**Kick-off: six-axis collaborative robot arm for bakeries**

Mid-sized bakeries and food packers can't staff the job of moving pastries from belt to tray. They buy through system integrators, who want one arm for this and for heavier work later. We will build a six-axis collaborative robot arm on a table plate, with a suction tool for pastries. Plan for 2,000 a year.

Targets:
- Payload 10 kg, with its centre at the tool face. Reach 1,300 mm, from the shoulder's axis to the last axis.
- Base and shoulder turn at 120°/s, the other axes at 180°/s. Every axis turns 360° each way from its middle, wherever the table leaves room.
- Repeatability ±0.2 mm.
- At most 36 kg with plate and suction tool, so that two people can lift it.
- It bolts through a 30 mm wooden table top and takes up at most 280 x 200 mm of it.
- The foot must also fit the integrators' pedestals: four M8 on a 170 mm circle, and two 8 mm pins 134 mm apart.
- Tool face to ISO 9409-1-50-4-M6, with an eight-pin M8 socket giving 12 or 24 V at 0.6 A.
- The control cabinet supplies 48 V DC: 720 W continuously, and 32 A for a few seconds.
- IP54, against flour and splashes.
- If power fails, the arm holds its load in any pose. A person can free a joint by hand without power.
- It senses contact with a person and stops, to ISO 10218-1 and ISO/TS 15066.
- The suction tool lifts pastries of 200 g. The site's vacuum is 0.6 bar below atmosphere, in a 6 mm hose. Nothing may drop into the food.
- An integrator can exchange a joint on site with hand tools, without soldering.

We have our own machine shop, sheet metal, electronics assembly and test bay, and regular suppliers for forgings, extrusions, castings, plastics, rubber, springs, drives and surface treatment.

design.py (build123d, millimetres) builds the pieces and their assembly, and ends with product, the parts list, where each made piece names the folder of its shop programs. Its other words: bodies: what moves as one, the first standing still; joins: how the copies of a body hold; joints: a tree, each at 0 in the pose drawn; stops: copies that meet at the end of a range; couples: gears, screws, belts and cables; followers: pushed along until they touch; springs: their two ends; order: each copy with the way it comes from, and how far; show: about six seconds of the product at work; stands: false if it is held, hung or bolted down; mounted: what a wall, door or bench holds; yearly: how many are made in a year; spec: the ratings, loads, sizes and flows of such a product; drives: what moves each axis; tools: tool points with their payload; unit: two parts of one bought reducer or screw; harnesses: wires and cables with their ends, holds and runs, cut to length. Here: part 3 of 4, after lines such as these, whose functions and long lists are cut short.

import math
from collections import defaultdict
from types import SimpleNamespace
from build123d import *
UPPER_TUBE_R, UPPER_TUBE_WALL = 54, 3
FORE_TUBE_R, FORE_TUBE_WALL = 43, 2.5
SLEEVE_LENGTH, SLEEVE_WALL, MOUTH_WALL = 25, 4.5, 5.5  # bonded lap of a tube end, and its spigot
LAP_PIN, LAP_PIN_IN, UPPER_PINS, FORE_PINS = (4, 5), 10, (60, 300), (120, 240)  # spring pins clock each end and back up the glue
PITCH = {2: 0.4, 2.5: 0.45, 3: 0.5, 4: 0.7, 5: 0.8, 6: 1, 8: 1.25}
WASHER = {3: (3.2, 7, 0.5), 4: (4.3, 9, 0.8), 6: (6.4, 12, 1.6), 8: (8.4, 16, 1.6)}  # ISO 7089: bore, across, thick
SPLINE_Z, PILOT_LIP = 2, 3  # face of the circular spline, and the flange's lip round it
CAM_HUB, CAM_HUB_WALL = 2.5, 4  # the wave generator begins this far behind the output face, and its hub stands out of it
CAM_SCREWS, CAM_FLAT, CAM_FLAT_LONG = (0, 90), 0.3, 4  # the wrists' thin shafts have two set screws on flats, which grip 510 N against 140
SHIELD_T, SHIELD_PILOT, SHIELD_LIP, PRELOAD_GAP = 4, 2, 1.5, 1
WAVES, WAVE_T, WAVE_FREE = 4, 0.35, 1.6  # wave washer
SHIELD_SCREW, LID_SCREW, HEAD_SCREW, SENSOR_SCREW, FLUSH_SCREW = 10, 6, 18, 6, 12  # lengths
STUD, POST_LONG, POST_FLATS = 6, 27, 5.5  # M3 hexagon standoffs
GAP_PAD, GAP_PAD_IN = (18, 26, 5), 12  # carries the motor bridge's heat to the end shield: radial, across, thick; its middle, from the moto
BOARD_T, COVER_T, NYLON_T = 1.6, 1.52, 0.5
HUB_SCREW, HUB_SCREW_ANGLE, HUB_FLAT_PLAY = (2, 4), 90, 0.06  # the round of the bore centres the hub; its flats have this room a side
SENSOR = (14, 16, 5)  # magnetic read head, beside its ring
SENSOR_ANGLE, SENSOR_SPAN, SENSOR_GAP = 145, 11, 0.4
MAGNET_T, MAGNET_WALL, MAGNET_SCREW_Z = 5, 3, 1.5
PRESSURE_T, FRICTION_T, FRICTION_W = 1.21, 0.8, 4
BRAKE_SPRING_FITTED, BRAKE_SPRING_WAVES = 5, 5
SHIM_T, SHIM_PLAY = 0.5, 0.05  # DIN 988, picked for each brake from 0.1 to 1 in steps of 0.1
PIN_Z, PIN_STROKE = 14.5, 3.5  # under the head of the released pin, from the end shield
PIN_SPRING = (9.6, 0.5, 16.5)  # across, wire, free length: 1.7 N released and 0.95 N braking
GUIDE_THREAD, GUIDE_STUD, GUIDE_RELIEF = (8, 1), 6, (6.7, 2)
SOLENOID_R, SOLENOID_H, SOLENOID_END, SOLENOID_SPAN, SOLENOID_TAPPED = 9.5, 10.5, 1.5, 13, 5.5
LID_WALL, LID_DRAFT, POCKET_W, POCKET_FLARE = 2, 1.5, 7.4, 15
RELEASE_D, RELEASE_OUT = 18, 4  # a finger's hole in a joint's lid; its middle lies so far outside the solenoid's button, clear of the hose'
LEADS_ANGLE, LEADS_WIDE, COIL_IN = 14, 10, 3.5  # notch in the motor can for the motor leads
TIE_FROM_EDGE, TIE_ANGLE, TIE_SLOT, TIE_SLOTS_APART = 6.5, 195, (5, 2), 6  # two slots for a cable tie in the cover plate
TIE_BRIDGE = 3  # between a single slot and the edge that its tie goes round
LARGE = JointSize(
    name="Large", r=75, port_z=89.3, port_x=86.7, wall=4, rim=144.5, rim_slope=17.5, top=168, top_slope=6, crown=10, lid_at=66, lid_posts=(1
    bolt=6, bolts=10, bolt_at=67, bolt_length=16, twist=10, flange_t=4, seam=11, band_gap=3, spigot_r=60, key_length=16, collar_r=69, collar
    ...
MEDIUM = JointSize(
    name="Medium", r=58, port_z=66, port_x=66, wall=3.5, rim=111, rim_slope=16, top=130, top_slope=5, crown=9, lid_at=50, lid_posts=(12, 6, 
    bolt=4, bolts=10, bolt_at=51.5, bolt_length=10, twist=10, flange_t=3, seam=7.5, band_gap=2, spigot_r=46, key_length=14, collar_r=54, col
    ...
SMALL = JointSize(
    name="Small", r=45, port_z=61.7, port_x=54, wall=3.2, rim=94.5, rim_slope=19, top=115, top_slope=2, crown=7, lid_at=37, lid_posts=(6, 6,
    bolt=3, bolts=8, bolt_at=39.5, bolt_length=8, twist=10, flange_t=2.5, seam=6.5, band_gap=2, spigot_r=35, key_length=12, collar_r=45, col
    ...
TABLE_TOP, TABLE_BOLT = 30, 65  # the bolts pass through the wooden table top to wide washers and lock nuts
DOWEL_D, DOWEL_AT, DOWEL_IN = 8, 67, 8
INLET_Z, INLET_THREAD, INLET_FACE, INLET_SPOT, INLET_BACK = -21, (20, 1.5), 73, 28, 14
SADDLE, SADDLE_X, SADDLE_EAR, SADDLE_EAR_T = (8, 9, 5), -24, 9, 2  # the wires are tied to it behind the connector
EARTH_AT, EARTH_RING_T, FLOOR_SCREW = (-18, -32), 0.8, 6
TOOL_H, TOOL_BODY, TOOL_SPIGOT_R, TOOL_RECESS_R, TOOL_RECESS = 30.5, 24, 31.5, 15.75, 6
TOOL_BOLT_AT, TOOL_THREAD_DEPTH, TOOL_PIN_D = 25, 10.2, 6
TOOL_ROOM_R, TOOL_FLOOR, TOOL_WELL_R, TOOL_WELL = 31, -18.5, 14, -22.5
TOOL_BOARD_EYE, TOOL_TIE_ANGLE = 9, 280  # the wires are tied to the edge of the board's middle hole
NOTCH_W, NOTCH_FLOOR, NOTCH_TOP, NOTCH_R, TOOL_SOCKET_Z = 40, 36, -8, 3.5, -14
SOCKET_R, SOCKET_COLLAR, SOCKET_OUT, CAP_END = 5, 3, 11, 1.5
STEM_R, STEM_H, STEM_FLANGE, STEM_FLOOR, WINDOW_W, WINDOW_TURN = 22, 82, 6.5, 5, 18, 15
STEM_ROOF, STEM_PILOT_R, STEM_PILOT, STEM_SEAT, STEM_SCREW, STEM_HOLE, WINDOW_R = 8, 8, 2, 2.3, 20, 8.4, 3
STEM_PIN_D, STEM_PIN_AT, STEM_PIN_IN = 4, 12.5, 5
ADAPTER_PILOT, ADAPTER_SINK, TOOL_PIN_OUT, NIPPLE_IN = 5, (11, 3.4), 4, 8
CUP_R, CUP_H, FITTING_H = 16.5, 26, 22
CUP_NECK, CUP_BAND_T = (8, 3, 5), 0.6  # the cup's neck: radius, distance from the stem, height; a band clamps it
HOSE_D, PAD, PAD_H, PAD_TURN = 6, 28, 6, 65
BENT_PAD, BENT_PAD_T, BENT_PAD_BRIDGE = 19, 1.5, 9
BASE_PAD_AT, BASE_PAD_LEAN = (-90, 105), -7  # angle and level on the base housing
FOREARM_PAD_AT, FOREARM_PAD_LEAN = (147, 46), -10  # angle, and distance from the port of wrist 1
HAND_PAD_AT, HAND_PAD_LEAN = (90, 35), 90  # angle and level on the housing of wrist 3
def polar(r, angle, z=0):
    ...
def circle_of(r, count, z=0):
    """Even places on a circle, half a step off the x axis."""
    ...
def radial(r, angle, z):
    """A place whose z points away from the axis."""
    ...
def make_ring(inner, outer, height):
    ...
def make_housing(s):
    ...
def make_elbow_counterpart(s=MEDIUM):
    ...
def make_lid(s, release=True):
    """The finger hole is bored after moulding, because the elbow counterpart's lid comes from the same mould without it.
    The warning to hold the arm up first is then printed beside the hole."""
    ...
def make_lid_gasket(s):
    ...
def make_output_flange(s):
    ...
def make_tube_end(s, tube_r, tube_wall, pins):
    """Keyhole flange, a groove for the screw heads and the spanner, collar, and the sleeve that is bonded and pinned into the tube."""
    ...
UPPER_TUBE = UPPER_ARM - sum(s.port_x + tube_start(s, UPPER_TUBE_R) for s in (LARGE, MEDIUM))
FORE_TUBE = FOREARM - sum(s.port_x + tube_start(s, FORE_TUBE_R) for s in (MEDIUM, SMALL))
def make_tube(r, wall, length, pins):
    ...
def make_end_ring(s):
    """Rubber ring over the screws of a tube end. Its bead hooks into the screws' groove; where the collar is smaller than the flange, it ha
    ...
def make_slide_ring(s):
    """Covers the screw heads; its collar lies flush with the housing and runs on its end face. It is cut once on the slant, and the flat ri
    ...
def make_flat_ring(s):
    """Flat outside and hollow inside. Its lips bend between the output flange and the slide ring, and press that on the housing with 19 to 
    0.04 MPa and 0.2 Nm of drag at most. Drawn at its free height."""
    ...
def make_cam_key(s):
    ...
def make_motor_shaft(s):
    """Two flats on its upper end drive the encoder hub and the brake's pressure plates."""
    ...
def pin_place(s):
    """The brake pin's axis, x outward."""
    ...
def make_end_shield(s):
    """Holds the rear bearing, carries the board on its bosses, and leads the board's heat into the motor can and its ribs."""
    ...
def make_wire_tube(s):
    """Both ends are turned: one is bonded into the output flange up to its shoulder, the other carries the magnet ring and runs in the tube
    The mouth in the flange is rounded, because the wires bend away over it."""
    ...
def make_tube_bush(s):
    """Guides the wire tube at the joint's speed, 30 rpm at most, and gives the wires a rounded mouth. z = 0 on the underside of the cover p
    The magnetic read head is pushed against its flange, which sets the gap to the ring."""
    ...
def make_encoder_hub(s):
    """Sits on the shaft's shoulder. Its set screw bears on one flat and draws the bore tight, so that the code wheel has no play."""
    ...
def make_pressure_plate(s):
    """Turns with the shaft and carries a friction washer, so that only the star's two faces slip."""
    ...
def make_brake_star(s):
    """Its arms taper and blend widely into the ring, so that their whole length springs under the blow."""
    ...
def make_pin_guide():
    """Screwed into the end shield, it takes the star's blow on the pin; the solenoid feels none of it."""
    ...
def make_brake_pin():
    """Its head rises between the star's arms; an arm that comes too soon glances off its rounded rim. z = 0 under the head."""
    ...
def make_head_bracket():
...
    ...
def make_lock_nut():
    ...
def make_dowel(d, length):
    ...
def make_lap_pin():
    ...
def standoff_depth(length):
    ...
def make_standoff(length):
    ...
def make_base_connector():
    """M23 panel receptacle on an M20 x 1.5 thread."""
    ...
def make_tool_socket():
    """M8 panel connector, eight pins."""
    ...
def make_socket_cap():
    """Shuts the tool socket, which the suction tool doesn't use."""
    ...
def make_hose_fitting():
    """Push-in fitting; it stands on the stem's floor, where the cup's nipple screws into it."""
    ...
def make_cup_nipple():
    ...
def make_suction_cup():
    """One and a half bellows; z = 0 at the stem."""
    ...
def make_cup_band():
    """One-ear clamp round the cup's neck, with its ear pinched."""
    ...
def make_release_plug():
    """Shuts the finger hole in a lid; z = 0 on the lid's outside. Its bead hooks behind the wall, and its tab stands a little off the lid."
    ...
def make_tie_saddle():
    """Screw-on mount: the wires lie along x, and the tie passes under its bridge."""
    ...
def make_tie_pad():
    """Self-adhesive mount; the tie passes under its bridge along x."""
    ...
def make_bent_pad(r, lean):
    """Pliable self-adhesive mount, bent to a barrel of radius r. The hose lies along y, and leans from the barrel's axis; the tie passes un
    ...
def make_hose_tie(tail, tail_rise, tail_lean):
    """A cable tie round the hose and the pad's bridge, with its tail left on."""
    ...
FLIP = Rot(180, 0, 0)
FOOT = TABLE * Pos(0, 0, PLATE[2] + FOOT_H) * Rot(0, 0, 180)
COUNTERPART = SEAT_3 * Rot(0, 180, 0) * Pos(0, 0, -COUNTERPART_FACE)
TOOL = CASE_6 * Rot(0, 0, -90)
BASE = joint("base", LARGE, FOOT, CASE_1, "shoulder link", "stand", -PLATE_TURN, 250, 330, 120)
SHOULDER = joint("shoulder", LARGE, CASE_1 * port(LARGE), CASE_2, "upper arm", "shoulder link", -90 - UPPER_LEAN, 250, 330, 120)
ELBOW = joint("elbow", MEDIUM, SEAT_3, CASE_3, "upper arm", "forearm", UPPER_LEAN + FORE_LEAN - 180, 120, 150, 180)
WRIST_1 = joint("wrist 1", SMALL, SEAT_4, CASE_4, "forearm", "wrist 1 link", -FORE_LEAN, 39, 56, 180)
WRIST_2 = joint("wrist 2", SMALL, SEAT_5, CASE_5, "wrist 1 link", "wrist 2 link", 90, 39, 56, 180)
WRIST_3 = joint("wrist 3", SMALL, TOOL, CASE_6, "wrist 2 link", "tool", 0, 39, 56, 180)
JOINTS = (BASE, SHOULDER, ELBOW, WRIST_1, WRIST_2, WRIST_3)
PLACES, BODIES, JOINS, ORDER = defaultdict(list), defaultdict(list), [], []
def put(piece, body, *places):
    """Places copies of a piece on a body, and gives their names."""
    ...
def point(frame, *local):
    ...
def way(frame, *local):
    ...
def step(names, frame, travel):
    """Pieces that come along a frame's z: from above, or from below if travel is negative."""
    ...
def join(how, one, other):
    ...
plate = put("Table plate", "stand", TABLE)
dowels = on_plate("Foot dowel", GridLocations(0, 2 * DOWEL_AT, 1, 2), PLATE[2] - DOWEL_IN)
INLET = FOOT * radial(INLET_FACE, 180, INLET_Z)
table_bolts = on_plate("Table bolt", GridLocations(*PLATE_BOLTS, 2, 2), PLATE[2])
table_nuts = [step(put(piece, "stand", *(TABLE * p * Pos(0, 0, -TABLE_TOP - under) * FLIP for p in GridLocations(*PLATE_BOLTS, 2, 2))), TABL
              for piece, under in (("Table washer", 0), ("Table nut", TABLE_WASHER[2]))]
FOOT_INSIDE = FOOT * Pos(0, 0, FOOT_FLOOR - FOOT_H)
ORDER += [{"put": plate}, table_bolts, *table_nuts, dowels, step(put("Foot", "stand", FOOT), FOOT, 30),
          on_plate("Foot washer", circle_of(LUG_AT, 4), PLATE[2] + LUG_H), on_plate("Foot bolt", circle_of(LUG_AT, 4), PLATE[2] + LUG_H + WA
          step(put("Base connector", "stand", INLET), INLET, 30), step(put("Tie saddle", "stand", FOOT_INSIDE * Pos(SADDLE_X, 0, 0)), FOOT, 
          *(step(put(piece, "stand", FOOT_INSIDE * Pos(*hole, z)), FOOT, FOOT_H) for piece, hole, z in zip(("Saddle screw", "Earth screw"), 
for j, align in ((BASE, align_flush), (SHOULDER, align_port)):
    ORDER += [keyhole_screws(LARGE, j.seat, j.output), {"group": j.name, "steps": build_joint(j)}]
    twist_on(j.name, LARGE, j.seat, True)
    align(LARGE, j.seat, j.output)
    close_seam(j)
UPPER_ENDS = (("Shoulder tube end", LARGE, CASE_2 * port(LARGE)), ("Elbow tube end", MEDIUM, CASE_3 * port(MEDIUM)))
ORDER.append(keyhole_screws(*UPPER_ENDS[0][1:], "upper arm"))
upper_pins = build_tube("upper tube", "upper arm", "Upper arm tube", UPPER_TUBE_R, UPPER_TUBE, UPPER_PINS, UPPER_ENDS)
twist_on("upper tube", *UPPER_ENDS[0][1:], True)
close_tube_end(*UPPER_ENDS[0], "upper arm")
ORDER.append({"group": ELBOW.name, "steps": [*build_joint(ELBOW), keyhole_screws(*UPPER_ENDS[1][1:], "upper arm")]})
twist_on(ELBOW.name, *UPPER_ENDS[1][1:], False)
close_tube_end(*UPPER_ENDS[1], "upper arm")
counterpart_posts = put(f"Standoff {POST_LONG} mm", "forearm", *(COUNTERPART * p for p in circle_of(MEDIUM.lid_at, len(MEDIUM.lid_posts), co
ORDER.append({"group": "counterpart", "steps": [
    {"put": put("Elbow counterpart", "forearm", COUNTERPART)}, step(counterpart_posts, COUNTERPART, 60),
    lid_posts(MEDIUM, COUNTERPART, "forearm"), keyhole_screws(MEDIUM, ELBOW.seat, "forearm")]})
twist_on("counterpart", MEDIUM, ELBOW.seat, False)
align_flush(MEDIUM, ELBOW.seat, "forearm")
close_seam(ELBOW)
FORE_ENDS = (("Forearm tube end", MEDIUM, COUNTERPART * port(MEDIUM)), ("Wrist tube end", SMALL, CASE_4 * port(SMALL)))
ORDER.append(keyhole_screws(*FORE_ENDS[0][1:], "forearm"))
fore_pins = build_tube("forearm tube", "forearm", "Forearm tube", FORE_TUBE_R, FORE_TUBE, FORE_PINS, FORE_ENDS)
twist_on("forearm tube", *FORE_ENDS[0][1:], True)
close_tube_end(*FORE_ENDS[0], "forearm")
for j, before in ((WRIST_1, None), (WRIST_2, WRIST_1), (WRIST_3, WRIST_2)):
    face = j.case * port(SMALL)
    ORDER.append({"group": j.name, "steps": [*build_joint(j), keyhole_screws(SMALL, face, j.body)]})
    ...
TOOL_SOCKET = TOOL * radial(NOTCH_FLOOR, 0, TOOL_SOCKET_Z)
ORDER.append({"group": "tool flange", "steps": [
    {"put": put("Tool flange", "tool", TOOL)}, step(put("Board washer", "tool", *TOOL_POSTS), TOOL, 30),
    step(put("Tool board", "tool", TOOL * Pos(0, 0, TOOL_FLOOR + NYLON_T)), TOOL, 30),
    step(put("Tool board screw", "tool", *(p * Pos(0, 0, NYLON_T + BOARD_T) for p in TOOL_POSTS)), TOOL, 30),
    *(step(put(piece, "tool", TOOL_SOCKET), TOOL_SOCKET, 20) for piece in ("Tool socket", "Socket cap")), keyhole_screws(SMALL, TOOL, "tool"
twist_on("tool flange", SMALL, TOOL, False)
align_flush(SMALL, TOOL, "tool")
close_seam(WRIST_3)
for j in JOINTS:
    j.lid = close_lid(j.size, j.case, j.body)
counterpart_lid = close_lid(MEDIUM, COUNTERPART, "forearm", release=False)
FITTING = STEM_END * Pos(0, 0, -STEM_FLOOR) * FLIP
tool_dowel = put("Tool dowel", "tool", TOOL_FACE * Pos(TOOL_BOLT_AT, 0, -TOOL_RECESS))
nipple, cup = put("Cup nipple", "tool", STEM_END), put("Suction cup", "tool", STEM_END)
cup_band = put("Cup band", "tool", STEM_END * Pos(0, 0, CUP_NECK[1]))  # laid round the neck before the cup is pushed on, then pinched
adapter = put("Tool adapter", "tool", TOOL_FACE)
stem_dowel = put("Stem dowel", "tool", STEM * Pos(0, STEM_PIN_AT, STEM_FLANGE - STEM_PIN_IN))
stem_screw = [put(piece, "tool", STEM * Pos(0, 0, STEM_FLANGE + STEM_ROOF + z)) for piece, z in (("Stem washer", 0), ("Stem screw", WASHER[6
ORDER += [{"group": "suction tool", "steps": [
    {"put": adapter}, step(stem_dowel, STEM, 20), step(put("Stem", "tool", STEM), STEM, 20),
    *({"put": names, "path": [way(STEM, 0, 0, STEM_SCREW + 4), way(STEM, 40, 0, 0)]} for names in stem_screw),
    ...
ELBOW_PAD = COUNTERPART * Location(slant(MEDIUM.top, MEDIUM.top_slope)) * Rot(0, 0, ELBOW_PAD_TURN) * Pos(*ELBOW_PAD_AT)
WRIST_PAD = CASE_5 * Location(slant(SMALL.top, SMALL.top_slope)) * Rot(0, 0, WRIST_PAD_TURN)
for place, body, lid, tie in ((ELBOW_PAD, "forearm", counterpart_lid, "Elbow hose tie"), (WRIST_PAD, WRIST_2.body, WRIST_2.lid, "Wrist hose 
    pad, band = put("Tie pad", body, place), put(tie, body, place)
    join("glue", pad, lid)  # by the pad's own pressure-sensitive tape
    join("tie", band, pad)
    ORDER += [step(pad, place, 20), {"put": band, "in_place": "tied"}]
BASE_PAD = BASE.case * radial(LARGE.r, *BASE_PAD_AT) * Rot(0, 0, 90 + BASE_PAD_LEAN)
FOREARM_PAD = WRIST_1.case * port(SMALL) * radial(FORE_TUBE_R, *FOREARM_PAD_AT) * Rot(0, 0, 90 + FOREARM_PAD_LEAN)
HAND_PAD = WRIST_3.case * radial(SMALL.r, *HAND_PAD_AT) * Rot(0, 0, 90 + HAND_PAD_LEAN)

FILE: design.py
for piece, place, body, barrel in (("Base tie pad", BASE_PAD, BASE.body, "Large housing-1"), ("Forearm tie pad", FOREARM_PAD, "forearm", "Forearm tube-1"),
                                   ("Hand tie pad", HAND_PAD, WRIST_3.body, "Small housing-3")):
    pad = put(piece, body, place)
    join("glue", pad, [barrel])
    ORDER.append(step(pad, place, 20))


def copies(piece, shape):
    return [place * shape for place in PLACES[piece]]


if __name__ == "__main__":
    assembly = Compound(children=[
        *copies("Table plate", make_table_plate()),  # Table plate
        *copies("Table bolt", make_hex_screw(8, TABLE_BOLT)),  # Table bolt
        *copies("Table washer", make_table_washer()),  # Table washer
        *copies("Table nut", make_lock_nut()),  # Table nut
        *copies("Foot", make_foot()),  # Foot
        *copies("Foot dowel", make_dowel(DOWEL_D, 2 * DOWEL_IN)),  # Foot dowel
        *copies("Foot washer", make_washer(8)),  # Foot washer
        *copies("Foot bolt", make_hex_screw(8, 30)),  # Foot bolt
        *copies("Base connector", make_base_connector()),  # Base connector
        *copies("Tie saddle", make_tie_saddle()),  # Tie saddle
        *copies("Saddle screw", make_button_screw(4, FLOOR_SCREW)),  # Saddle screw
        *copies("Earth screw", make_button_screw(4, FLOOR_SCREW)),  # Earth screw
        *copies("Upper arm tube", make_tube(UPPER_TUBE_R, UPPER_TUBE_WALL, UPPER_TUBE, UPPER_PINS)),  # Upper arm tube
        *copies("Shoulder tube end", make_tube_end(LARGE, UPPER_TUBE_R, UPPER_TUBE_WALL, UPPER_PINS)),  # Shoulder tube end
        *copies("Elbow tube end", make_tube_end(MEDIUM, UPPER_TUBE_R, UPPER_TUBE_WALL, UPPER_PINS)),  # Elbow tube end
        *copies("Elbow counterpart", make_elbow_counterpart()),  # Elbow counterpart
        *copies("Counterpart lid", make_lid(MEDIUM, release=False)),  # Counterpart lid
        *copies("Forearm tube", make_tube(FORE_TUBE_R, FORE_TUBE_WALL, FORE_TUBE, FORE_PINS)),  # Forearm tube
        *copies("Forearm tube end", make_tube_end(MEDIUM, FORE_TUBE_R, FORE_TUBE_WALL, FORE_PINS)),  # Forearm tube end
        *copies("Wrist tube end", make_tube_end(SMALL, FORE_TUBE_R, FORE_TUBE_WALL, FORE_PINS)),  # Wrist tube end
        *copies("Lap pin", make_lap_pin()),  # Lap pin
        *copies("Large housing", make_housing(LARGE)),  # Large housing
        *copies("Large lid", make_lid(LARGE)),  # Large lid
        *copies("Large lid gasket", make_lid_gasket(LARGE)),  # Large lid gasket
        *copies("Large output flange", make_output_flange(LARGE)),  # Large output flange
        *copies("Large motor shaft", make_motor_shaft(LARGE)),  # Large motor shaft
        *copies("Large end shield", make_end_shield(LARGE)),  # Large end shield
        *copies("Large wire tube", make_wire_tube(LARGE)),  # Large wire tube
        *copies("Large encoder hub", make_encoder_hub(LARGE)),  # Large encoder hub
        *copies("Large brake star", make_brake_star(LARGE)),  # Large brake star
        *copies("Large pressure plate", make_pressure_plate(LARGE)),  # Large pressure plate
        *copies("Large cover plate", make_cover_plate(LARGE)),  # Large cover plate
        *copies("Large drive board", make_drive_board(LARGE)),  # Large drive board
        *copies("Large slide ring", make_slide_ring(LARGE)),  # Large slide ring
        *copies("Large flat ring", make_flat_ring(LARGE)),  # Large flat ring
        *copies("Large end ring", make_end_ring(LARGE)),  # Large end ring
        *copies("Large flexspline", make_flexspline(LARGE)),  # Large flexspline
        *copies("Large circular spline", make_circular_spline(LARGE)),  # Large circular spline
        *copies("Large wave generator", make_wave_generator(LARGE)),  # Large wave generator
        *copies("Large stator", make_stator(LARGE)),  # Large stator
        *copies("Large rotor", make_rotor(LARGE)),  # Large rotor
        *copies("Large circlip", make_circlip(LARGE)),  # Large circlip
        *copies("Large tube bush", make_tube_bush(LARGE)),  # Large tube bush
        *copies("Large preload washer", make_preload_washer(LARGE)),  # Large preload washer
        *copies("Large brake shim", make_brake_shim(LARGE)),  # Large brake shim
        *copies("Large brake spring", make_brake_spring(LARGE)),  # Large brake spring
        *copies("Large friction washer", make_friction_washer(LARGE)),  # Large friction washer
        *copies("Large encoder disc", make_encoder_disc(LARGE)),  # Large encoder disc
        *copies("Large magnet ring", make_magnet_ring(LARGE)),  # Large magnet ring
        *copies("Large cam key", make_cam_key(LARGE)),  # Large cam key
        *copies("Large output bearing outer ring", make_output_bearing_outer(LARGE)),  # Large output bearing outer ring
        *copies("Large output bearing inner ring", make_output_bearing_inner(LARGE)),  # Large output bearing inner ring
        *copies("Large motor bearing inner ring", make_bearing_inner(LARGE)),  # Large motor bearing inner ring
        *copies("Large motor bearing outer ring", make_bearing_outer(LARGE)),  # Large motor bearing outer ring
        *copies("Large brim O-ring", make_o_ring(*LARGE.brim_ring)),  # Large brim O-ring
        *copies("Large spline O-ring", make_o_ring(*LARGE.spline_ring)),  # Large spline O-ring
        *copies("Large shaft seal", make_lip_seal(LARGE.shaft_r, LARGE.seal_r, LARGE.seal_h)),  # Large shaft seal
        *copies("Large output seal", make_lip_seal(LARGE.end_r, LARGE.out_seal_r, LARGE.seal_h)),  # Large output seal
        *copies("Large gear screw", make_cap_screw(LARGE.gear_bolt, LARGE.gear_bolt_length)),  # Large gear screw
        *copies("Large output screw", make_cap_screw(LARGE.gear_bolt, LARGE.out_bolt_length)),  # Large output screw
        *copies("Large alignment screw", make_cap_screw(3, LARGE.key_length)),  # Large alignment screw
        *copies("Large keyhole screw", make_hex_screw(LARGE.bolt, LARGE.bolt_length, captive_washer=True)),  # Large keyhole screw
        *copies("Medium housing", make_housing(MEDIUM)),  # Medium housing
        *copies("Medium lid", make_lid(MEDIUM)),  # Medium lid
        *copies("Medium lid gasket", make_lid_gasket(MEDIUM)),  # Medium lid gasket
        *copies("Medium output flange", make_output_flange(MEDIUM)),  # Medium output flange
        *copies("Medium motor shaft", make_motor_shaft(MEDIUM)),  # Medium motor shaft
        *copies("Medium end shield", make_end_shield(MEDIUM)),  # Medium end shield
        *copies("Medium wire tube", make_wire_tube(MEDIUM)),  # Medium wire tube
        *copies("Medium encoder hub", make_encoder_hub(MEDIUM)),  # Medium encoder hub
        *copies("Medium brake star", make_brake_star(MEDIUM)),  # Medium brake star
        *copies("Medium pressure plate", make_pressure_plate(MEDIUM)),  # Medium pressure plate
        *copies("Medium cover plate", make_cover_plate(MEDIUM)),  # Medium cover plate
        *copies("Medium drive board", make_drive_board(MEDIUM)),  # Medium drive board
        *copies("Medium slide ring", make_slide_ring(MEDIUM)),  # Medium slide ring
        *copies("Medium flat ring", make_flat_ring(MEDIUM)),  # Medium flat ring
        *copies("Medium end ring", make_end_ring(MEDIUM)),  # Medium end ring
        *copies("Medium flexspline", make_flexspline(MEDIUM)),  # Medium flexspline
        *copies("Medium circular spline", make_circular_spline(MEDIUM)),  # Medium circular spline
        *copies("Medium wave generator", make_wave_generator(MEDIUM)),  # Medium wave generator
        *copies("Medium stator", make_stator(MEDIUM)),  # Medium stator
        *copies("Medium rotor", make_rotor(MEDIUM)),  # Medium rotor
        *copies("Medium circlip", make_circlip(MEDIUM)),  # Medium circlip
        *copies("Medium tube bush", make_tube_bush(MEDIUM)),  # Medium tube bush
        *copies("Medium preload washer", make_preload_washer(MEDIUM)),  # Medium preload washer
        *copies("Medium brake shim", make_brake_shim(MEDIUM)),  # Medium brake shim
        *copies("Medium brake spring", make_brake_spring(MEDIUM)),  # Medium brake spring
        *copies("Medium friction washer", make_friction_washer(MEDIUM)),  # Medium friction washer
        *copies("Medium encoder disc", make_encoder_disc(MEDIUM)),  # Medium encoder disc
        *copies("Medium magnet ring", make_magnet_ring(MEDIUM)),  # Medium magnet ring
        *copies("Medium cam key", make_cam_key(MEDIUM)),  # Medium cam key
        *copies("Medium output bearing outer ring", make_output_bearing_outer(MEDIUM)),  # Medium output bearing outer ring
        *copies("Medium output bearing inner ring", make_output_bearing_inner(MEDIUM)),  # Medium output bearing inner ring
        *copies("Medium motor bearing inner ring", make_bearing_inner(MEDIUM)),  # Medium motor bearing inner ring
        *copies("Medium motor bearing outer ring", make_bearing_outer(MEDIUM)),  # Medium motor bearing outer ring
        *copies("Medium brim O-ring", make_o_ring(*MEDIUM.brim_ring)),  # Medium brim O-ring
        *copies("Medium spline O-ring", make_o_ring(*MEDIUM.spline_ring)),  # Medium spline O-ring
        *copies("Medium shaft seal", make_lip_seal(MEDIUM.shaft_r, MEDIUM.seal_r, MEDIUM.seal_h)),  # Medium shaft seal
        *copies("Medium output seal", make_lip_seal(MEDIUM.end_r, MEDIUM.out_seal_r, MEDIUM.seal_h)),  # Medium output seal
        *copies("Medium gear screw", make_cap_screw(MEDIUM.gear_bolt, MEDIUM.gear_bolt_length)),  # Medium gear screw
        *copies("Medium output screw", make_cap_screw(MEDIUM.gear_bolt, MEDIUM.out_bolt_length)),  # Medium output screw
        *copies("Medium alignment screw", make_cap_screw(3, MEDIUM.key_length)),  # Medium alignment screw
        *copies("Medium keyhole screw", make_hex_screw(MEDIUM.bolt, MEDIUM.bolt_length, captive_washer=True)),  # Medium keyhole screw
        *copies("Small housing", make_housing(SMALL)),  # Small housing
        *copies("Small lid", make_lid(SMALL)),  # Small lid
        *copies("Small lid gasket", make_lid_gasket(SMALL)),  # Small lid gasket
        *copies("Small output flange", make_output_flange(SMALL)),  # Small output flange
        *copies("Small motor shaft", make_motor_shaft(SMALL)),  # Small motor shaft
        *copies("Small end shield", make_end_shield(SMALL)),  # Small end shield
        *copies("Small wire tube", make_wire_tube(SMALL)),  # Small wire tube
        *copies("Small encoder hub", make_encoder_hub(SMALL)),  # Small encoder hub
        *copies("Small brake star", make_brake_star(SMALL)),  # Small brake star
        *copies("Small pressure plate", make_pressure_plate(SMALL)),  # Small pressure plate
        *copies("Small cover plate", make_cover_plate(SMALL)),  # Small cover plate
        *copies("Small drive board", make_drive_board(SMALL)),  # Small drive board
        *copies("Small slide ring", make_slide_ring(SMALL)),  # Small slide ring
        *copies("Small flat ring", make_flat_ring(SMALL)),  # Small flat ring
        *copies("Small end ring", make_end_ring(SMALL)),  # Small end ring
        *copies("Small flexspline", make_flexspline(SMALL)),  # Small flexspline
        *copies("Small circular spline", make_circular_spline(SMALL)),  # Small circular spline
        *copies("Small wave generator", make_wave_generator(SMALL)),  # Small wave generator
        *copies("Small stator", make_stator(SMALL)),  # Small stator
        *copies("Small rotor", make_rotor(SMALL)),  # Small rotor
        *copies("Small circlip", make_circlip(SMALL)),  # Small circlip
        *copies("Small tube bush", make_tube_bush(SMALL)),  # Small tube bush
        *copies("Small preload washer", make_preload_washer(SMALL)),  # Small preload washer
        *copies("Small brake shim", make_brake_shim(SMALL)),  # Small brake shim
        *copies("Small brake spring", make_brake_spring(SMALL)),  # Small brake spring
        *copies("Small friction washer", make_friction_washer(SMALL)),  # Small friction washer
        *copies("Small encoder disc", make_encoder_disc(SMALL)),  # Small encoder disc
        *copies("Small magnet ring", make_magnet_ring(SMALL)),  # Small magnet ring
        *copies("Small output bearing outer ring", make_output_bearing_outer(SMALL)),  # Small output bearing outer ring
        *copies("Small output bearing inner ring", make_output_bearing_inner(SMALL)),  # Small output bearing inner ring
        *copies("Small motor bearing inner ring", make_bearing_inner(SMALL)),  # Small motor bearing inner ring
        *copies("Small motor bearing outer ring", make_bearing_outer(SMALL)),  # Small motor bearing outer ring
        *copies("Small brim O-ring", make_o_ring(*SMALL.brim_ring)),  # Small brim O-ring
        *copies("Small spline O-ring", make_o_ring(*SMALL.spline_ring)),  # Small spline O-ring
        *copies("Small shaft seal", make_lip_seal(SMALL.shaft_r, SMALL.seal_r, SMALL.seal_h)),  # Small shaft seal
        *copies("Small output seal", make_lip_seal(SMALL.end_r, SMALL.out_seal_r, SMALL.seal_h)),  # Small output seal
        *copies("Small gear screw", make_cap_screw(SMALL.gear_bolt, SMALL.gear_bolt_length)),  # Small gear screw
        *copies("Small output screw", make_cap_screw(SMALL.gear_bolt, SMALL.out_bolt_length)),  # Small output screw
        *copies("Small alignment screw", make_cap_screw(3, SMALL.key_length)),  # Small alignment screw
        *copies("Small keyhole screw", make_hex_screw(SMALL.bolt, SMALL.bolt_length, captive_washer=True)),  # Small keyhole screw
        *copies("Brake solenoid", make_solenoid()),  # Brake solenoid
        *copies("Solenoid plunger", make_plunger()),  # Solenoid plunger
        *copies("Solenoid screw", make_cap_screw(2, SENSOR_SCREW)),  # Solenoid screw

        *copies("Brake pin", make_brake_pin()),  # Brake pin
        *copies("Brake pin guide", make_pin_guide()),  # Brake pin guide
        *copies("Brake pin spring", make_pin_spring()),  # Brake pin spring
        *copies("Optical read head", make_optical_head()),  # Optical read head
        *copies("Read head bracket", make_head_bracket()),  # Read head bracket
        *copies("Magnetic read head", make_magnetic_head()),  # Magnetic read head
        *copies("Standoff 6 mm", make_standoff(6)),  # Standoff 6 mm
        *copies("Standoff 12 mm", make_standoff(12)),  # Standoff 12 mm
        *copies("Standoff 18 mm", make_standoff(18)),  # Standoff 18 mm
        *copies("Standoff 27 mm", make_standoff(POST_LONG)),  # Standoff 27 mm
        *copies("Gap pad", make_gap_pad()),  # Gap pad
        *copies("Shield screw", make_cap_screw(3, SHIELD_SCREW)),  # Shield screw
        *copies("Read head screw", make_cap_screw(2.5, HEAD_SCREW)),  # Read head screw
        *copies("Sensor screw", make_cap_screw(2, SENSOR_SCREW)),  # Sensor screw
        *copies("Lid screw", make_button_screw(3, LID_SCREW)),  # Lid screw
        *copies("Lid sealing washer", make_ring(1.6, 3.5, NYLON_T)),  # Lid sealing washer
        *copies("Release plug", make_release_plug()),  # Release plug
        *copies("Cam set screw", make_set_screw(3, CAM_HUB_WALL)),  # Cam set screw
        *copies("Hub set screw", make_set_screw(*HUB_SCREW)),  # Hub set screw
        *copies("Ring set screw", make_set_screw(2, MAGNET_WALL)),  # Ring set screw
        *copies("Alignment set screw", make_set_screw(3, FLUSH_SCREW)),  # Alignment set screw
        *copies("Tool flange", make_tool_flange()),  # Tool flange
        *copies("Tool board", make_tool_board()),  # Tool board
        *copies("Board washer", make_ring(1.6, 3.5, NYLON_T)),  # Board washer
        *copies("Tool board screw", make_button_screw(3, LID_SCREW)),  # Tool board screw
        *copies("Tool socket", make_tool_socket()),  # Tool socket
        *copies("Socket cap", make_socket_cap()),  # Socket cap
        *copies("Tool dowel", make_dowel(TOOL_PIN_D, TOOL_RECESS + TOOL_PIN_OUT)),  # Tool dowel
        *copies("Stem", make_stem()),  # Stem
        *copies("Stem dowel", make_dowel(STEM_PIN_D, 2 * STEM_PIN_IN)),  # Stem dowel
        *copies("Stem washer", make_washer(6)),  # Stem washer
        *copies("Stem screw", make_cap_screw(6, STEM_SCREW)),  # Stem screw
        *copies("Tool adapter", make_tool_adapter()),  # Tool adapter
        *copies("Adapter screw", make_button_screw(6, 10)),  # Adapter screw
        *copies("Hose fitting", make_hose_fitting()),  # Hose fitting
        *copies("Cup nipple", make_cup_nipple()),  # Cup nipple
        *copies("Suction cup", make_suction_cup()),  # Suction cup
        *copies("Cup band", make_cup_band()),  # Cup band
        *copies("Tie pad", make_tie_pad()),  # Tie pad
        *copies("Base tie pad", make_bent_pad(LARGE.r, BASE_PAD_LEAN)),  # Base tie pad
        *copies("Forearm tie pad", make_bent_pad(FORE_TUBE_R, FOREARM_PAD_LEAN)),  # Forearm tie pad
        *copies("Hand tie pad", make_bent_pad(SMALL.r, HAND_PAD_LEAN)),  # Hand tie pad
        *copies("Elbow hose tie", make_hose_tie(72, -3, 42)),  # Elbow hose tie
        *copies("Wrist hose tie", make_hose_tie(170, 60, -30)),  # Wrist hose tie
    ])

# 48 V comes from the control box, which holds the mains: 15 A (720 W) without end behind a slow 15 A fuse, and 32 A for the seconds of a move.
# Shoulder and elbow together, each at its rated torque and full speed, draw 29 A; a usual program draws 350 W.
# The controller slows heavy moves, so that the arm never draws more than 32 A, nor more than 15 A root mean square.
# The stop button has the drives slow the arm, and safety relays then cut the 48 V; every brake pin springs into its star.
# The supply enters at the base connector with an RS-485 pair, and both pass from board to board through the hollow shafts. The earth goes to a screw in the foot.
# Where the wire gets thinner the board has a slow fuse: the fine-stranded PTFE wires bear 15.6 A (AWG16), 8.8 A (AWG20), 6.6 A (AWG22) and 5 A (AWG24) without end.
# Each drive board makes 12 V for its gates and 3.3 V for its controller, the optical head (soldered on) and the magnetic head (J7).
# The brake solenoid (J6) gets the whole 48 V for 0.1 s, and starts with 2 N when hot against its spring's 0.95; then it is pulsed down to 0.11 A, and holds 4 N against 1.7.
# The bridge feeds the motor (J5): 15, 12 or 4.5 A, and 20, 15 or 6 A at the peak. Its 5, 3.4 or 1.4 W go through vias and the gap pad:
# the hottest transistor stands 33, 26 or 16 K over the end shield.
# At full speed the motors' own voltage peaks at 38, 35 and 32 V. The tool board makes 12 or 24 V, 0.6 A, behind a 1 A fuse.
SUPPLY_AMPS = {"Large": 15, "Medium": 8, "Small": 5}  # the fuse before the wires that go on from a board of that size
SUPPLY_WIRE = {"Large": "AWG16 flex PTFE", "Medium": "AWG20 flex PTFE", "Small": "AWG22 flex PTFE"}
TOOL_SUPPLY, BUS_WIRE = ("AWG24 flex PTFE", 0.4), "AWG26 flex PTFE"
NANO_FIT_AMPS = 8  # a contact of the two-way housing on AWG20
MOTOR_LEADS = {"Large": ("AWG16", 15, 3), "Medium": ("AWG18", 12, 2.4), "Small": ("AWG22", 4.5, 1.8)}  # wire, amps, pitch
SOLENOID_OHMS, SOLENOID_AMPS = 60, 0.11
TOOL_PINS = {"AI2": "white", "AI3": "brown", "DI1": "green", "DI0": "yellow", "+24V": "grey", "DO1": "pink", "DO0": "blue", "GND": "red"}
BUNDLE_R = {"Large": 2.2, "Medium": 2.2, "Small": 1.6}
ENCODER_PINS = {"+3V3": "red", "GND": "black", "SELECT": "white", "SCK": "yellow", "MISO": "green", "MOSI": "blue"}


def over(j, ref, rise, outward=0):
    """A point above a socket of a joint's board."""
    r, angle = j.size.sockets[ref]
    return point(j.case, polar(r + outward, angle, j.size.board_top + rise))


def leads(name, laid_after, unit, place, pitch, board, ref, points, wire, amps, pins, **fitting):
    """The wires that a unit comes with, which leave it along the place's z, to their plug."""
    return {"name": name, "after": laid_after,
            "ends": {"unit": {"on": unit, "by": "lead", "at": point(place), "out": way(place, 0, 0, 1), "row": way(place, 0, 1, 0), "pitch": pitch}, "plug": {"board": board, "ref": ref, **fitting}},
            "runs": [["unit", *points, "plug"]],
            "wires": [[net, f"unit.{k}", f"plug.{k}", f"{wire} {colour}", amps] for k, (net, colour) in enumerate(pins.items(), 1)]}


def joint_leads(j):
    s, (wire, amps, pitch) = j.size, MOTOR_LEADS[j.size.name]
    climb = polar((s.flat_x + 4) / math.cos(math.radians(LEADS_ANGLE)), LEADS_ANGLE)
    motor = [point(j.case, climb + (0, 0, z)) for z in (s.deck - 2, s.board_top + 15)] + [over(j, "J5", 25, 5)]
    motor_length, brake_length, encoder_length = LEAD_LENGTHS[s.name]
    return [leads(f"{j.name} motor", j.stator[0], j.stator[0], j.case * radial(s.stator_r - COIL_IN, LEADS_ANGLE, s.stack_z + s.stack_h + s.turns_h / 2), pitch, j.board[0], "J5",
                  [motor_length, *motor], f"{wire} silicone", amps, {"PHASE_U": "yellow", "PHASE_V": "green", "PHASE_W": "blue"}, after=j.board[0]),
            leads(f"{j.name} brake", f"@{j.name} cover", j.solenoid[0], j.case * pin_place(s) * radial(SOLENOID_R, 60, s.cover_z - 3.5), 1.2, j.board[0], "J6",
                  [brake_length, over(j, "J6", 17)], "AWG28 silicone", SOLENOID_AMPS, {"+48V": "red", "BRAKE": "black"}),
            leads(f"{j.name} encoder", f"@{j.name} cover", j.sensor[0], j.case * radial(s.sensor_at + SENSOR[0] / 2, SENSOR_ANGLE, s.cover_z - SENSOR[2] / 2), 1, j.board[0], "J7",
                  [encoder_length, over(j, "J7", 19, -3)], "AWG30 PTFE", 0.05, ENCODER_PINS)]


def under_lid(j, refs, after, tie, along):
    """Two plugs and their tie on the cover plate, which are closed from the open lid once the module is home."""
    return dict(plugs=[{"board": j.board[0], "ref": ref, "after": after} for ref in refs],
                hold={"tie": j.cover[0], "at": point(j.case, tie + (0, 0, j.size.cover_top + BUNDLE_R[j.size.name])), "along": way(j.case, along), "after": after})


def shaft_side(j, after):
    """From the plugs J1 and J3 over the cover plate to its tie, and down the wire tube, which both plugs pass."""
    s = j.size
    return SimpleNamespace(
        **under_lid(j, ("J1", "J3"), after, polar(s.tie_at, TIE_ANGLE), polar(1, TIE_ANGLE)),
        tails=[[length, over(j, ref, POST_LONG + 4, -3)] for ref, length in zip(("J1", "J3"), SHAFT_TAILS)],
        onward=[point(j.case, 0, 0, z) for z in (s.cover_z, s.deck, s.stack_z, s.boss_z + 8)])


def port_side(j, after):
    """From the plugs J2 and J4 up to the cover plate's edge, where they are tied, round and down past the flats of board and end shield, and to the port."""
    s = j.size
    x, edge, top = s.flat_x + BUNDLE_R[s.name] + 1, s.cover_r - TIE_BRIDGE / 2, s.cover_top + 3
    bow = (x - edge) / 2
    return SimpleNamespace(
        **under_lid(j, ("J2", "J4"), after, Vector(edge, 0, 0), Vector(0, 1, 0)),
        tails=[[length, point(j.case, edge + 3, -8, top), over(j, ref, POST_LONG + 1, -1)] for ref, length in zip(("J2", "J4"), PORT_TAILS[s.name])],
        onward=[point(j.case, *spot) for spot in ((edge + 0.7 * bow, 10, top), (x - 1, 4, s.cover_z - 6), (x, 0, s.board_top))])


def port_loop(j, size, deep):
    """A turn of wire behind the port, from its axis round to the end shield's flat, which shares the twist."""
    return [point(j.case, deep, size * y, j.size.port_z + size * z) for y, z in ((0.3, 0), (0.8, -0.5), (0.3, -1.1), (-0.7, -1.1), (-1.2, -0.4), (-0.7, 0.3))]


def through_tube(ends, bore_r):
    """The wires are laid in the finished tube, and taped down just inside each mouth, so that they don't slap. The ties under the lids take any pull."""
    return {name: {"by": "tape", "on": f"{name}-1", "along": way(face, 0, 0, 1),
                   "at": point(face, min(s.mouth_r, bore_r) - BUNDLE_R[ends[0][1].name], 0, s.seam + 6 if s.mouth_r > bore_r else s.flange_t)} for name, s, face in ends}


def link(name, after, size, near, far, *spans, holds=None):
    """48 V and the bus, from one board to the next. A span is its cover, its free length and its points; holds lie between the spans."""
    ends, runs, stations = {}, [], ["near", *(holds or ()), "far"]
    for start, (cover, length, *points), end in zip(stations, spans, stations[1:]):
        via = [start, length, *(near.onward if start == "near" else ()), *points, *(far.onward[::-1] if end == "far" else ()), end]
        runs.append({"via": via, "cover": cover} if cover else via)
    for tag, side in (("near", near), ("far", far)):
        for use, plug, tail in zip(("power", "bus"), side.plugs, side.tails):
            ends[f"{tag} {use}"] = {**plug, "amps": NANO_FIT_AMPS} if size is MEDIUM and use == "power" else plug
            runs.append({"via": [tag, *tail, f"{tag} {use}"], "cover": TWISTED})
    power, amps = TOOL_SUPPLY if far is TOOL_SIDE else (SUPPLY_WIRE[size.name], SUPPLY_AMPS[size.name])
    live = "+48V" if size is LARGE else "+48V_OUT>+48V"
    return {"name": name, "after": after, "ends": ends, "holds": {"near": near.hold, **(holds or {}), "far": far.hold}, "runs": runs,
            "wires": [[net, f"near {pin}", f"far {pin}", wire, load] for net, pin, wire, load in (
                ("GND", "power.1", f"{power} black", amps), (live, "power.2", f"{power} red", amps), ("BUS_A", "bus.1", f"{BUS_WIRE} white", 0.05), ("BUS_B", "bus.2", f"{BUS_WIRE} black", 0.05))]}


# The pairs are twisted wherever they lie still. Across an axis they run as four loose wires, laid straight at the middle of its range:
# with their loops, 360 degrees each way are 960 a metre in the base (AWG16 bears 1710) and 1310 in wrists 1 and 2 (AWG22 bears 2990).
# The tool's have only half a loop: they see 2250, or 3160 if the wire tube took it all, and AWG24 bears 3440.
TWISTED, LOOSE = "twisted", None
# Free lengths: motor, brake and encoder leads; power and bus from the ties to their plugs
LEAD_LENGTHS = {"Large": (85, 29, 42), "Medium": (75, 28, 36), "Small": (72, 28, 26)}
SHAFT_TAILS = (34, 42)
PORT_TAILS = {"Large": (35, 50), "Medium": (42, 45), "Small": (35, 38)}
FOOT_SIDE = SimpleNamespace(
    plugs=[{"on": "Base connector-1", "by": "solder", "at": point(INLET, x, 0, -INLET_BACK), "out": way(INLET, 0, 0, -1), "row": way(INLET, 0, 1, 0), "pitch": 5.5, "after": "Base connector-1"} for x in (4.8, -4.8)],
    hold={"tie": "Tie saddle-1", "at": point(FOOT_INSIDE, SADDLE_X, 0, SADDLE[2] + BUNDLE_R["Large"]), "along": way(FOOT, 1, 0, 0), "after": "Saddle screw-1"}, tails=[[36], [37]],
    onward=[point(FOOT_INSIDE, *spot) for spot in ((0, 22, 4), (28, 28, 4), (44, 4, 4), (32, -20, 4), (10, -14, 5), (1, -2, 13))])  # a loop that shares the twist
EARTH = {"name": "earth", "after": "Earth screw-1",  # the ring's seat is masked from the anodising
         "ends": {"pin": {"on": "Base connector-1", "by": "solder", "at": point(INLET, 0, 5.5, -INLET_BACK), "out": way(INLET, 0, 0, -1), "after": "Base connector-1"},
                  "foot": {"on": "Earth screw-1", "by": "ring M4", "at": point(FOOT_INSIDE, *EARTH_AT, 0), "out": way(FOOT, -1, 0, 0), "row": way(FOOT, 0, 0, 1)}},
         "runs": [["pin", 44, "foot"]], "wires": [["PE", "pin.1", "foot.1", "AWG16 silicone green-yellow"]]}
TOOL_TIE = TOOL * Rot(0, 0, TOOL_TIE_ANGLE) * Pos(TOOL_BOARD_EYE + TIE_BRIDGE / 2, 0, TOOL_FLOOR + NYLON_T + BOARD_T + BUNDLE_R["Small"])
TOOL_SIDE = SimpleNamespace(
    plugs=[{"board": "Tool board-1", "ref": ref, "after": "Tool socket-1"} for ref in ("J1", "J2")],
    hold={"tie": "Tool board-1", "at": point(TOOL_TIE), "along": way(TOOL_TIE, 0, 1, 0), "after": "Tool socket-1"},
    tails=[[29, point(TOOL, polar(8, 180, TOOL_SOCKET_Z))], [19]], onward=[point(TOOL_TIE, -5, 7, 0)])
COUNTERPART_TIE = COUNTERPART * Rot(0, 0, MEDIUM.lid_angles[1]) * Pos(MEDIUM.lid_at - POST_FLATS / 2 - BUNDLE_R["Medium"], 0, MEDIUM.cover_z - 8)  # over the rim's low side


def on_pad(pad, **holder):
    return {**holder, "at": point(pad, 0, 0, PAD_H + HOSE_D / 2), "along": way(pad, 0, 1, 0)}


# The hose is tied on the base housing, the elbow, the forearm and wrists 2 and 3, and has a loop between each two ties for the whole range of the axes there.
# The loop from the pump stands clear of the table and winds round the base; the long one hangs over the table's edge and swings in front of the shoulder;
# the curl behind the forearm winds round wrist 1
HOSE = {"name": "vacuum hose",
        "ends": {"pump": {"by": "open", "at": [200, 130, 50], "out": [0.3, 1, 0.5]},
                 "cup": {"on": "Hose fitting-1", "by": "fitting", "at": point(FITTING, 0, 0, FITTING_H), "out": way(FITTING, 0, 0, 1)}},
        "holds": {"Base": on_pad(BASE_PAD, tie="Base tie pad-1"), "Elbow": on_pad(ELBOW_PAD, by="Elbow hose tie-1"),
                  "Forearm": on_pad(FOREARM_PAD, tie="Forearm tie pad-1"), "Wrist": on_pad(WRIST_PAD, by="Wrist hose tie-1"), "Hand": on_pad(HAND_PAD, tie="Hand tie pad-1")},
        "runs": [["pump", 900, [240, 250, 110], [370, 280, 130], [420, 140, 110], [280, 20, 90], [120, -10, 120],
                  "Base", 1500, [100, 5, 255], [160, -30, 275], [245, -145, 170], [170, -235, 25], [25, -235, 20], [-60, -200, 120], [-95, -165, 220], [-145, -110, 430], [-180, -65, 570], [-230, -30, 695],
                  "Elbow", 530, [-360, -15, 710], [-420, 20, 630], [-460, 70, 520], [-485, 100, 400],
                  "Forearm", 560, [-515, 115, 285], [-510, 170, 270], [-508, 235, 285], [-500, 262, 340], [-492, 230, 395], [-492, 170, 400], [-505, 128, 355], [-520, 130, 295],
                  "Wrist", 580, [-520, 235, 220], [-570, 330, 190], [-670, 350, 180], [-760, 285, 215], [-735, 228, 222],
                  "Hand", 370, [-660, 228, 222], [-645, 280, 205], [-700, 315, 165], [-725, 255, 135], [-703, 192, 130], "cup"]],
        "cables": [{"kind": "blue PU hose 6x4", "d": HOSE_D, "from": "pump", "to": "cup"}]}
# Each link is made whole, plugs and all, and laid before the next module comes. Its free end is pushed through that module, which is then twisted home,
# and is tied and plugged under its lid. To take a module off, the lid is opened, the link's two plugs are drawn and its tie is cut.
HARNESSES = [
    *(harness for j in JOINTS for harness in joint_leads(j)),
    link("foot to base", "Saddle screw-1", LARGE, FOOT_SIDE, shaft_side(BASE, "@base"), (LOOSE, 375)),
    EARTH,
    link("base to shoulder", "@base", LARGE, port_side(BASE, "@base"), shaft_side(SHOULDER, "@shoulder"), (LOOSE, 480, *port_loop(BASE, 33, 76)[::-1])),
    link("shoulder to elbow", upper_pins[-1], LARGE, port_side(SHOULDER, "@upper tube"), port_side(ELBOW, "@elbow"),
         (TWISTED, 120), (TWISTED, 441), (TWISTED, 90), holds=through_tube(UPPER_ENDS, UPPER_TUBE_R - UPPER_TUBE_WALL - SLEEVE_WALL)),
    link("elbow to wrist 1", fore_pins[-1], MEDIUM, shaft_side(ELBOW, "@forearm tube"), port_side(WRIST_1, "@wrist 1"),
         (LOOSE, 260, point(COUNTERPART, -5, 5, 50), point(COUNTERPART, -27, 27, 85)), (TWISTED, 135, point(COUNTERPART, -18, 24, 118)), (TWISTED, 438), (TWISTED, 85),
         holds={"counterpart": {"tie": counterpart_posts[1], "at": point(COUNTERPART_TIE), "along": way(COUNTERPART, 0, 0, 1), "after": "@forearm tube"},
                **through_tube(FORE_ENDS, FORE_TUBE_R - FORE_TUBE_WALL - SLEEVE_WALL)}),
    link("wrist 1 to wrist 2", "@wrist 1", SMALL, shaft_side(WRIST_1, "@wrist 1"), port_side(WRIST_2, "@wrist 2"), (LOOSE, 275, *port_loop(WRIST_2, 15, 37))),
    link("wrist 2 to wrist 3", "@wrist 2", SMALL, shaft_side(WRIST_2, "@wrist 2"), port_side(WRIST_3, "@wrist 3"), (LOOSE, 275, *port_loop(WRIST_3, 15, 37))),
    link("wrist 3 to tool", "Tool socket-1", SMALL, shaft_side(WRIST_3, "@tool flange"), TOOL_SIDE, (LOOSE, 160)),
    leads("tool socket", "Tool socket-1", "Tool socket-1", TOOL_SOCKET * Pos(0, 0, -6) * FLIP, 0.75, "Tool board-1", "J3",
          [36, point(TOOL, 16, 0, TOOL_SOCKET_Z + 1), point(TOOL, 6, 5, TOOL_SOCKET_Z)], "AWG30 PTFE", 0.6, TOOL_PINS, fitted_in_place=True),
    HOSE]


# ---- Pieces
def made(name, material, finish, **more):
    return {name: {"folder": name.lower().replace(" ", "_"), "material": material, "finish": finish, **more}}


def thread(male, d, start, end, pitch=None):
    return {"male": male, "d": d, "pitch": pitch or PITCH[d], "from": list(start), "to": list(end)}


def bought(name, what, material, finish, grams, **more):
    return {name: {"bought": what, "material": material, "finish": finish, "grams": grams, **more}}


GREY, BLUE, BRIGHT, RUBBER = "#77736f paint", "#9db6c6 plastic", "aluminium", "black rubber"
# Motor torque, lasting and peak, in Nm; grams of stator, rotor, flexspline, outer ring, inner ring, circular spline and wave generator
CATALOGUE = {"Large": (3.3, 5, 1300, 420, 300, 880, 930, 420, 400), "Medium": (1.6, 2.4, 420, 235, 160, 400, 410, 170, 160), "Small": (0.55, 0.9, 190, 60, 70, 190, 170, 60, 70)}


def joint_pieces(s):
    size, (lasting, peak, stator, rotor, flexspline, outer, inner, spline, cam) = s.name, CATALOGUE[s.name]
    gear = f"strain wave reducer, hat type, {'standard' if s is SMALL else 'high-torque'} series, size {s.gear}, 200 and 202 teeth, with crossed roller bearing"
    motor = f"frameless brushless motor {2 * s.stator_r} x {s.stack_h}, 48 V, {lasting} Nm, {peak} Nm peak"
    under = WASHER[s.bolt][2]
    return {
        **made(f"{size} housing", "aluminium A356", GREY, inside=BRIGHT),
        **made(f"{size} lid", "ABS", BLUE),
        **made(f"{size} lid gasket", "foam", RUBBER),
        **made(f"{size} output flange", "aluminium 7075-T6", BRIGHT),
        **made(f"{size} motor shaft", "alloy steel 42CrMo4", "steel"),
        **made(f"{size} end shield", "aluminium 6061-T6", BRIGHT,
               threads=[thread(False, GUIDE_THREAD[0], *(polar(s.pin_at, s.pin_angle, s.deck - z) for z in (0, SHIELD_T + SHIELD_PILOT)), GUIDE_THREAD[1])]),
        **made(f"{size} wire tube", "aluminium 6061-T6", "dark grey"),
        **made(f"{size} tube bush", "acetal (POM)", "black plastic"),
        **made(f"{size} encoder hub", "free-cutting steel 11SMnPb30", "blackened steel"),
        **made(f"{size} pressure plate", "spring steel", "blackened steel"),
        **made(f"{size} brake star", "spring steel", "blackened steel"),
        **made(f"{size} cover plate", "aluminium 5052-H32", BRIGHT),
        **made(f"{size} drive board", "FR4", "green"),
        **made(f"{size} slide ring", "PTFE", "#85827e plastic", flexible=True),
        **made(f"{size} flat ring", "rubber NBR", RUBBER),
        **made(f"{size} end ring", "rubber EPDM", RUBBER),
        **bought(f"{size} flexspline", gear, "steel", "steel", flexspline),
        **bought(f"{size} output bearing outer ring", gear, "steel", "steel", outer),
        **bought(f"{size} output bearing inner ring", gear, "steel", "steel", inner),
        **bought(f"{size} circular spline", gear, "steel", "blackened steel", spline,
                 threads=[thread(False, s.gear_bolt, p.position, p.position + (0, 0, s.teeth_h)) for p in circle_of(s.out_bolt_at, s.out_bolts, SPLINE_Z)]),
        **bought(f"{size} wave generator", gear, "steel", "steel", cam, threads=[thread(False, 3, polar(s.end_r + CAM_HUB_WALL, a), polar(s.end_r - 0.5, a)) for a in CAM_SCREWS if not s.cam_key]),
        **(bought(f"{size} cam key", "parallel key DIN 6885 A {0}x{0}x{1}".format(*s.cam_key), "steel C45", "steel", round(s.cam_key[0] ** 2 * s.cam_key[1] / 135, 1)) if s.cam_key else {}),
        **bought(f"{size} stator", motor, "copper", "copper", stator),
        **bought(f"{size} rotor", motor, "steel", "nickel", rotor),
        f"{size} motor bearing inner ring": {"bought": f"BEARING {s.bearing}"},
        f"{size} motor bearing outer ring": {"bought": f"BEARING {s.bearing}"},
        f"{size} brim O-ring": {"bought": "ORING {}x{}".format(*s.brim_ring)},
        f"{size} spline O-ring": {"bought": "ORING {}x{}".format(*s.spline_ring)},
        f"{size} gear screw": {"bought": f"ISO4762 M{s.gear_bolt}x{s.gear_bolt_length}"},
        f"{size} output screw": {"bought": f"ISO4762 M{s.gear_bolt}x{s.out_bolt_length}"},
        f"{size} alignment screw": {"bought": f"ISO4762 M3x{s.key_length}", "finish": "stainless steel"},
        **bought(f"{size} keyhole screw", f"hexagon screw M{s.bolt}x{s.bolt_length} with captive washer", "steel", "zinc steel", round(s.bolt**3 / 30, 1),
                 threads=[thread(True, s.bolt, (0, 0, 0), (0, 0, under - s.bolt_length))]),
        **bought(f"{size} shaft seal", f"shaft seal {2 * s.shaft_r:g}x{2 * s.seal_r:g}x{s.seal_h}", "rubber NBR", RUBBER, 2),
        **bought(f"{size} output seal", f"shaft seal {2 * s.end_r:g}x{2 * s.out_seal_r:g}x{s.seal_h}", "rubber NBR", RUBBER, 2),
        **bought(f"{size} preload washer", f"wave spring washer for a bearing bore of {2 * s.bearing_r:g}, {WAVE_FREE} high", "spring steel", "blackened steel", round(s.bearing_r**2 / 400, 1), flexible=True),
        **bought(f"{size} brake spring", f"crest-to-crest wave spring {2 * s.spring_r:g}x{2 * s.end_r + 1:g}, {s.spring_free} high, {s.spring_newtons} N at {BRAKE_SPRING_FITTED}",
                 "spring steel", "steel", round((s.spring_r**2 - s.end_r**2) * s.spring_t * s.spring_turns / 45, 1), flexible=True),
        **bought(f"{size} brake shim", f"shim ring DIN 988 {2 * s.end_r:g}x{2 * s.shim_r:g}x{SHIM_T}, its thickness picked to set the brake", "steel", "steel", round((s.shim_r**2 - s.end_r**2) * SHIM_T / 40, 1)),
        **bought(f"{size} friction washer", f"dry friction lining {2 * s.end_r + 0.5:g}x{2 * (s.end_r + FRICTION_W):g}x{FRICTION_T}", "phenolic laminate", "brown plastic", round(s.end_r / 22, 1)),
        **bought(f"{size} circlip", f"circlip DIN 471 for a shaft of {2 * s.end_r:g}", "spring steel", "blackened steel", 1, flexible=True),
        **bought(f"{size} encoder disc", f"optical code wheel {2 * s.disc_r:g}, with index", "stainless steel 304", "black", round(s.disc_r**2 / 100)),
        **bought(f"{size} magnet ring", f"absolute encoder magnet ring on a hub, radial, bore {2 * s.tube_r}", "steel", "dark grey", round(s.magnet_r**2 / 16, 1),
                 threads=[thread(False, 2, (s.magnet_r, 0, MAGNET_SCREW_Z), (s.tube_r - 0.5, 0, MAGNET_SCREW_Z))]),
    }


SOLENOID = f"low-profile push solenoid {2 * SOLENOID_R:g}, 48 V for 0.1 s, {SOLENOID_OHMS} ohms, 0.7 W holding, stroke {PIN_STROKE}, 2 N at its start and 4 N held when hot"
PIECES = {
    **joint_pieces(LARGE), **joint_pieces(MEDIUM), **joint_pieces(SMALL),
    **made("Elbow counterpart", "aluminium A356", GREY, inside=BRIGHT),
    **made("Counterpart lid", "ABS", BLUE),
    **{k: v for name in ("Table plate", "Foot", "Upper arm tube", "Forearm tube", "Shoulder tube end", "Elbow tube end", "Forearm tube end", "Wrist tube end", "Tool flange", "Read head bracket")
       for k, v in made(name, "aluminium 6061-T6", BRIGHT).items()},
    **made("Tool board", "FR4", "green"),
    **made("Tool adapter", "aluminium 6061-T6", "black"),
    **made("Stem", "acetal (POM)", "black plastic"),
    **made("Brake pin", "alloy steel 42CrMo4", "blackened steel"),
    **made("Brake pin guide", "alloy steel 42CrMo4", "blackened steel", threads=[thread(True, GUIDE_THREAD[0], (0, 0, -GUIDE_RELIEF[1]), (0, 0, -GUIDE_STUD), GUIDE_THREAD[1])]),
    **bought("Brake solenoid", SOLENOID, "steel", "zinc steel", 18, threads=[thread(False, 2, (x, 0, 0), (x, 0, -SOLENOID_TAPPED)) for x in (SOLENOID_SPAN / 2, -SOLENOID_SPAN / 2)]),
    **bought("Solenoid plunger", SOLENOID, "steel", "steel", 3),
    **bought("Brake pin spring", "compression spring {} across, wire {}, free length {}, 4 coils".format(*PIN_SPRING), "spring steel", "steel", 0.3),
    **bought("Optical read head", "optical encoder read head, three channels, 3.3 V", "PBT-GF30", "#5a4238 plastic", 4),
    **bought("Magnetic read head", "magnetic absolute encoder read head, 3.3 V, with leads", "PBT-GF30", "black plastic", 2,
             threads=[thread(False, 2, (-3, y, 0), (-3, y, -SENSOR[2])) for y in (SENSOR_SPAN / 2, -SENSOR_SPAN / 2)]),
    **{k: v for post in (6, 12, 18, POST_LONG) for k, v in bought(
        f"Standoff {post} mm", f"hexagon standoff M3x{post}, male and female", "brass", "nickel", round(0.2 * post, 1),
        threads=[thread(True, 3, (0, 0, 0), (0, 0, -STUD)), thread(False, 3, (0, 0, post), (0, 0, post - standoff_depth(post)))]).items()},
    "Shield screw": {"bought": f"ISO4762 M3x{SHIELD_SCREW}"},
    "Read head screw": {"bought": f"ISO4762 M2.5x{HEAD_SCREW}"},
    "Sensor screw": {"bought": f"ISO4762 M2x{SENSOR_SCREW}"},
    "Solenoid screw": {"bought": f"ISO4762 M2x{SENSOR_SCREW}"},
    "Saddle screw": {"bought": f"ISO7380 M4x{FLOOR_SCREW}"},
    "Earth screw": {"bought": f"ISO7380 M4x{FLOOR_SCREW}"},
    **bought("Lap pin", "slotted spring pin ISO 8752, {} x {}".format(*LAP_PIN), "stainless spring steel 301", "stainless steel", 0.4),
    **bought("Gap pad", "thermal gap pad {} x {} x {}, 5 W/mK, very soft, insulating, low bleed".format(*GAP_PAD), "silicone", "grey rubber", 7),
    "Adapter screw": {"bought": "ISO7380 M6x10", "finish": "stainless steel"},
    "Lid screw": {"bought": f"ISO7380 M3x{LID_SCREW}", "finish": "stainless steel"},
    "Tool board screw": {"bought": f"ISO7380 M3x{LID_SCREW}"},
    "Lid sealing washer": {"bought": "NYLON M3"},
    **bought("Release plug", f"blanking plug with pull tab, for a hole of {RELEASE_D} in a wall of {LID_WALL}, food grade", "silicone", "#1f5fc4 rubber", 1),
    "Stem screw": {"bought": f"ISO4762 M6x{STEM_SCREW}", "finish": "stainless steel"},
    "Stem washer": {"bought": "ISO7089 M6", "finish": "stainless steel"},
    "Stem dowel": {"bought": f"ISO2338 {STEM_PIN_D}x{2 * STEM_PIN_IN}"},
    "Board washer": {"bought": "NYLON M3"},
    "Cam set screw": {"bought": f"ISO4026 M3x{CAM_HUB_WALL}"},
    "Hub set screw": {"bought": "ISO4026 M{}x{}".format(*HUB_SCREW)},
    "Ring set screw": {"bought": f"ISO4026 M2x{MAGNET_WALL}"},
    "Alignment set screw": {"bought": f"ISO4026 M3x{FLUSH_SCREW}"},
    "Table bolt": {"bought": f"ISO4017 M8x{TABLE_BOLT}", "finish": "zinc steel"},
    "Table nut": {"bought": "ISO7040 M8", "finish": "zinc steel"},
    **bought("Table washer", "washer DIN 440 for M8", "steel", "zinc steel", 13),
    "Foot bolt": {"bought": "ISO4017 M8x30", "finish": "zinc steel"},
    "Foot washer": {"bought": "ISO7089 M8"},
    "Foot dowel": {"bought": f"ISO2338 {DOWEL_D}x{2 * DOWEL_IN}"},
    "Tool dowel": {"bought": f"ISO2338 {TOOL_PIN_D}x{TOOL_RECESS + TOOL_PIN_OUT}"},
    **bought("Base connector", "M23 panel receptacle, six pins, 28 A", "brass", "nickel", 60, threads=[thread(True, INLET_THREAD[0], (0, 0, 0), (0, 0, -INLET_BACK), INLET_THREAD[1])]),
    **bought("Tool socket", "M8 panel connector, eight pins, with leads", "brass", "nickel", 5, threads=[thread(True, 8, (0, 0, start), (0, 0, end), 1) for start, end in ((0, -6), (SOCKET_COLLAR, SOCKET_OUT))]),
    **bought("Socket cap", "screw cap for an M8 connector, with seal", "brass", "nickel", 2, threads=[thread(False, 8, (0, 0, SOCKET_COLLAR + 1), (0, 0, SOCKET_OUT), 1)]),
    **bought("Hose fitting", "push-in fitting for 6 mm hose, M8 female", "brass", "brass", 14, threads=[thread(False, 8, (0, 0, 0), (0, 0, NIPPLE_IN + 1.5))]),
    **bought("Cup nipple", "barbed suction cup nipple M8, thread coated with sealant", "brass", "brass", 8, threads=[thread(True, 8, (0, 0, 0), (0, 0, -STEM_FLOOR - NIPPLE_IN))]),
    **bought("Suction cup", "bellows suction cup 33, food grade", "silicone", "#1f5fc4 rubber", 4),
    **bought("Cup band", "one-ear clamp {2} wide, for a neck of {0}".format(2 * CUP_NECK[0], *CUP_NECK[1:]), "stainless steel 304", "stainless steel", 1.5),
    **bought("Tie saddle", "screw-on cable tie mount for M4", "PA6", "white plastic", 0.5),
    **bought("Tie pad", f"self-adhesive cable tie mount {PAD} x {PAD}", "PA6", "black plastic", 2),
    **{k: v for name in ("Base tie pad", "Forearm tie pad", "Hand tie pad")
       for k, v in bought(name, f"pliable self-adhesive cable tie mount {BENT_PAD} x {BENT_PAD}, for round faces", "PA6", "black plastic", 1).items()},
    **bought("Elbow hose tie", "cable tie 3.6 x 100", "PA6", "white plastic", 0.5, flexible=True),
    **bought("Wrist hose tie", "cable tie 3.6 x 200", "PA6", "black plastic", 1, flexible=True),
}
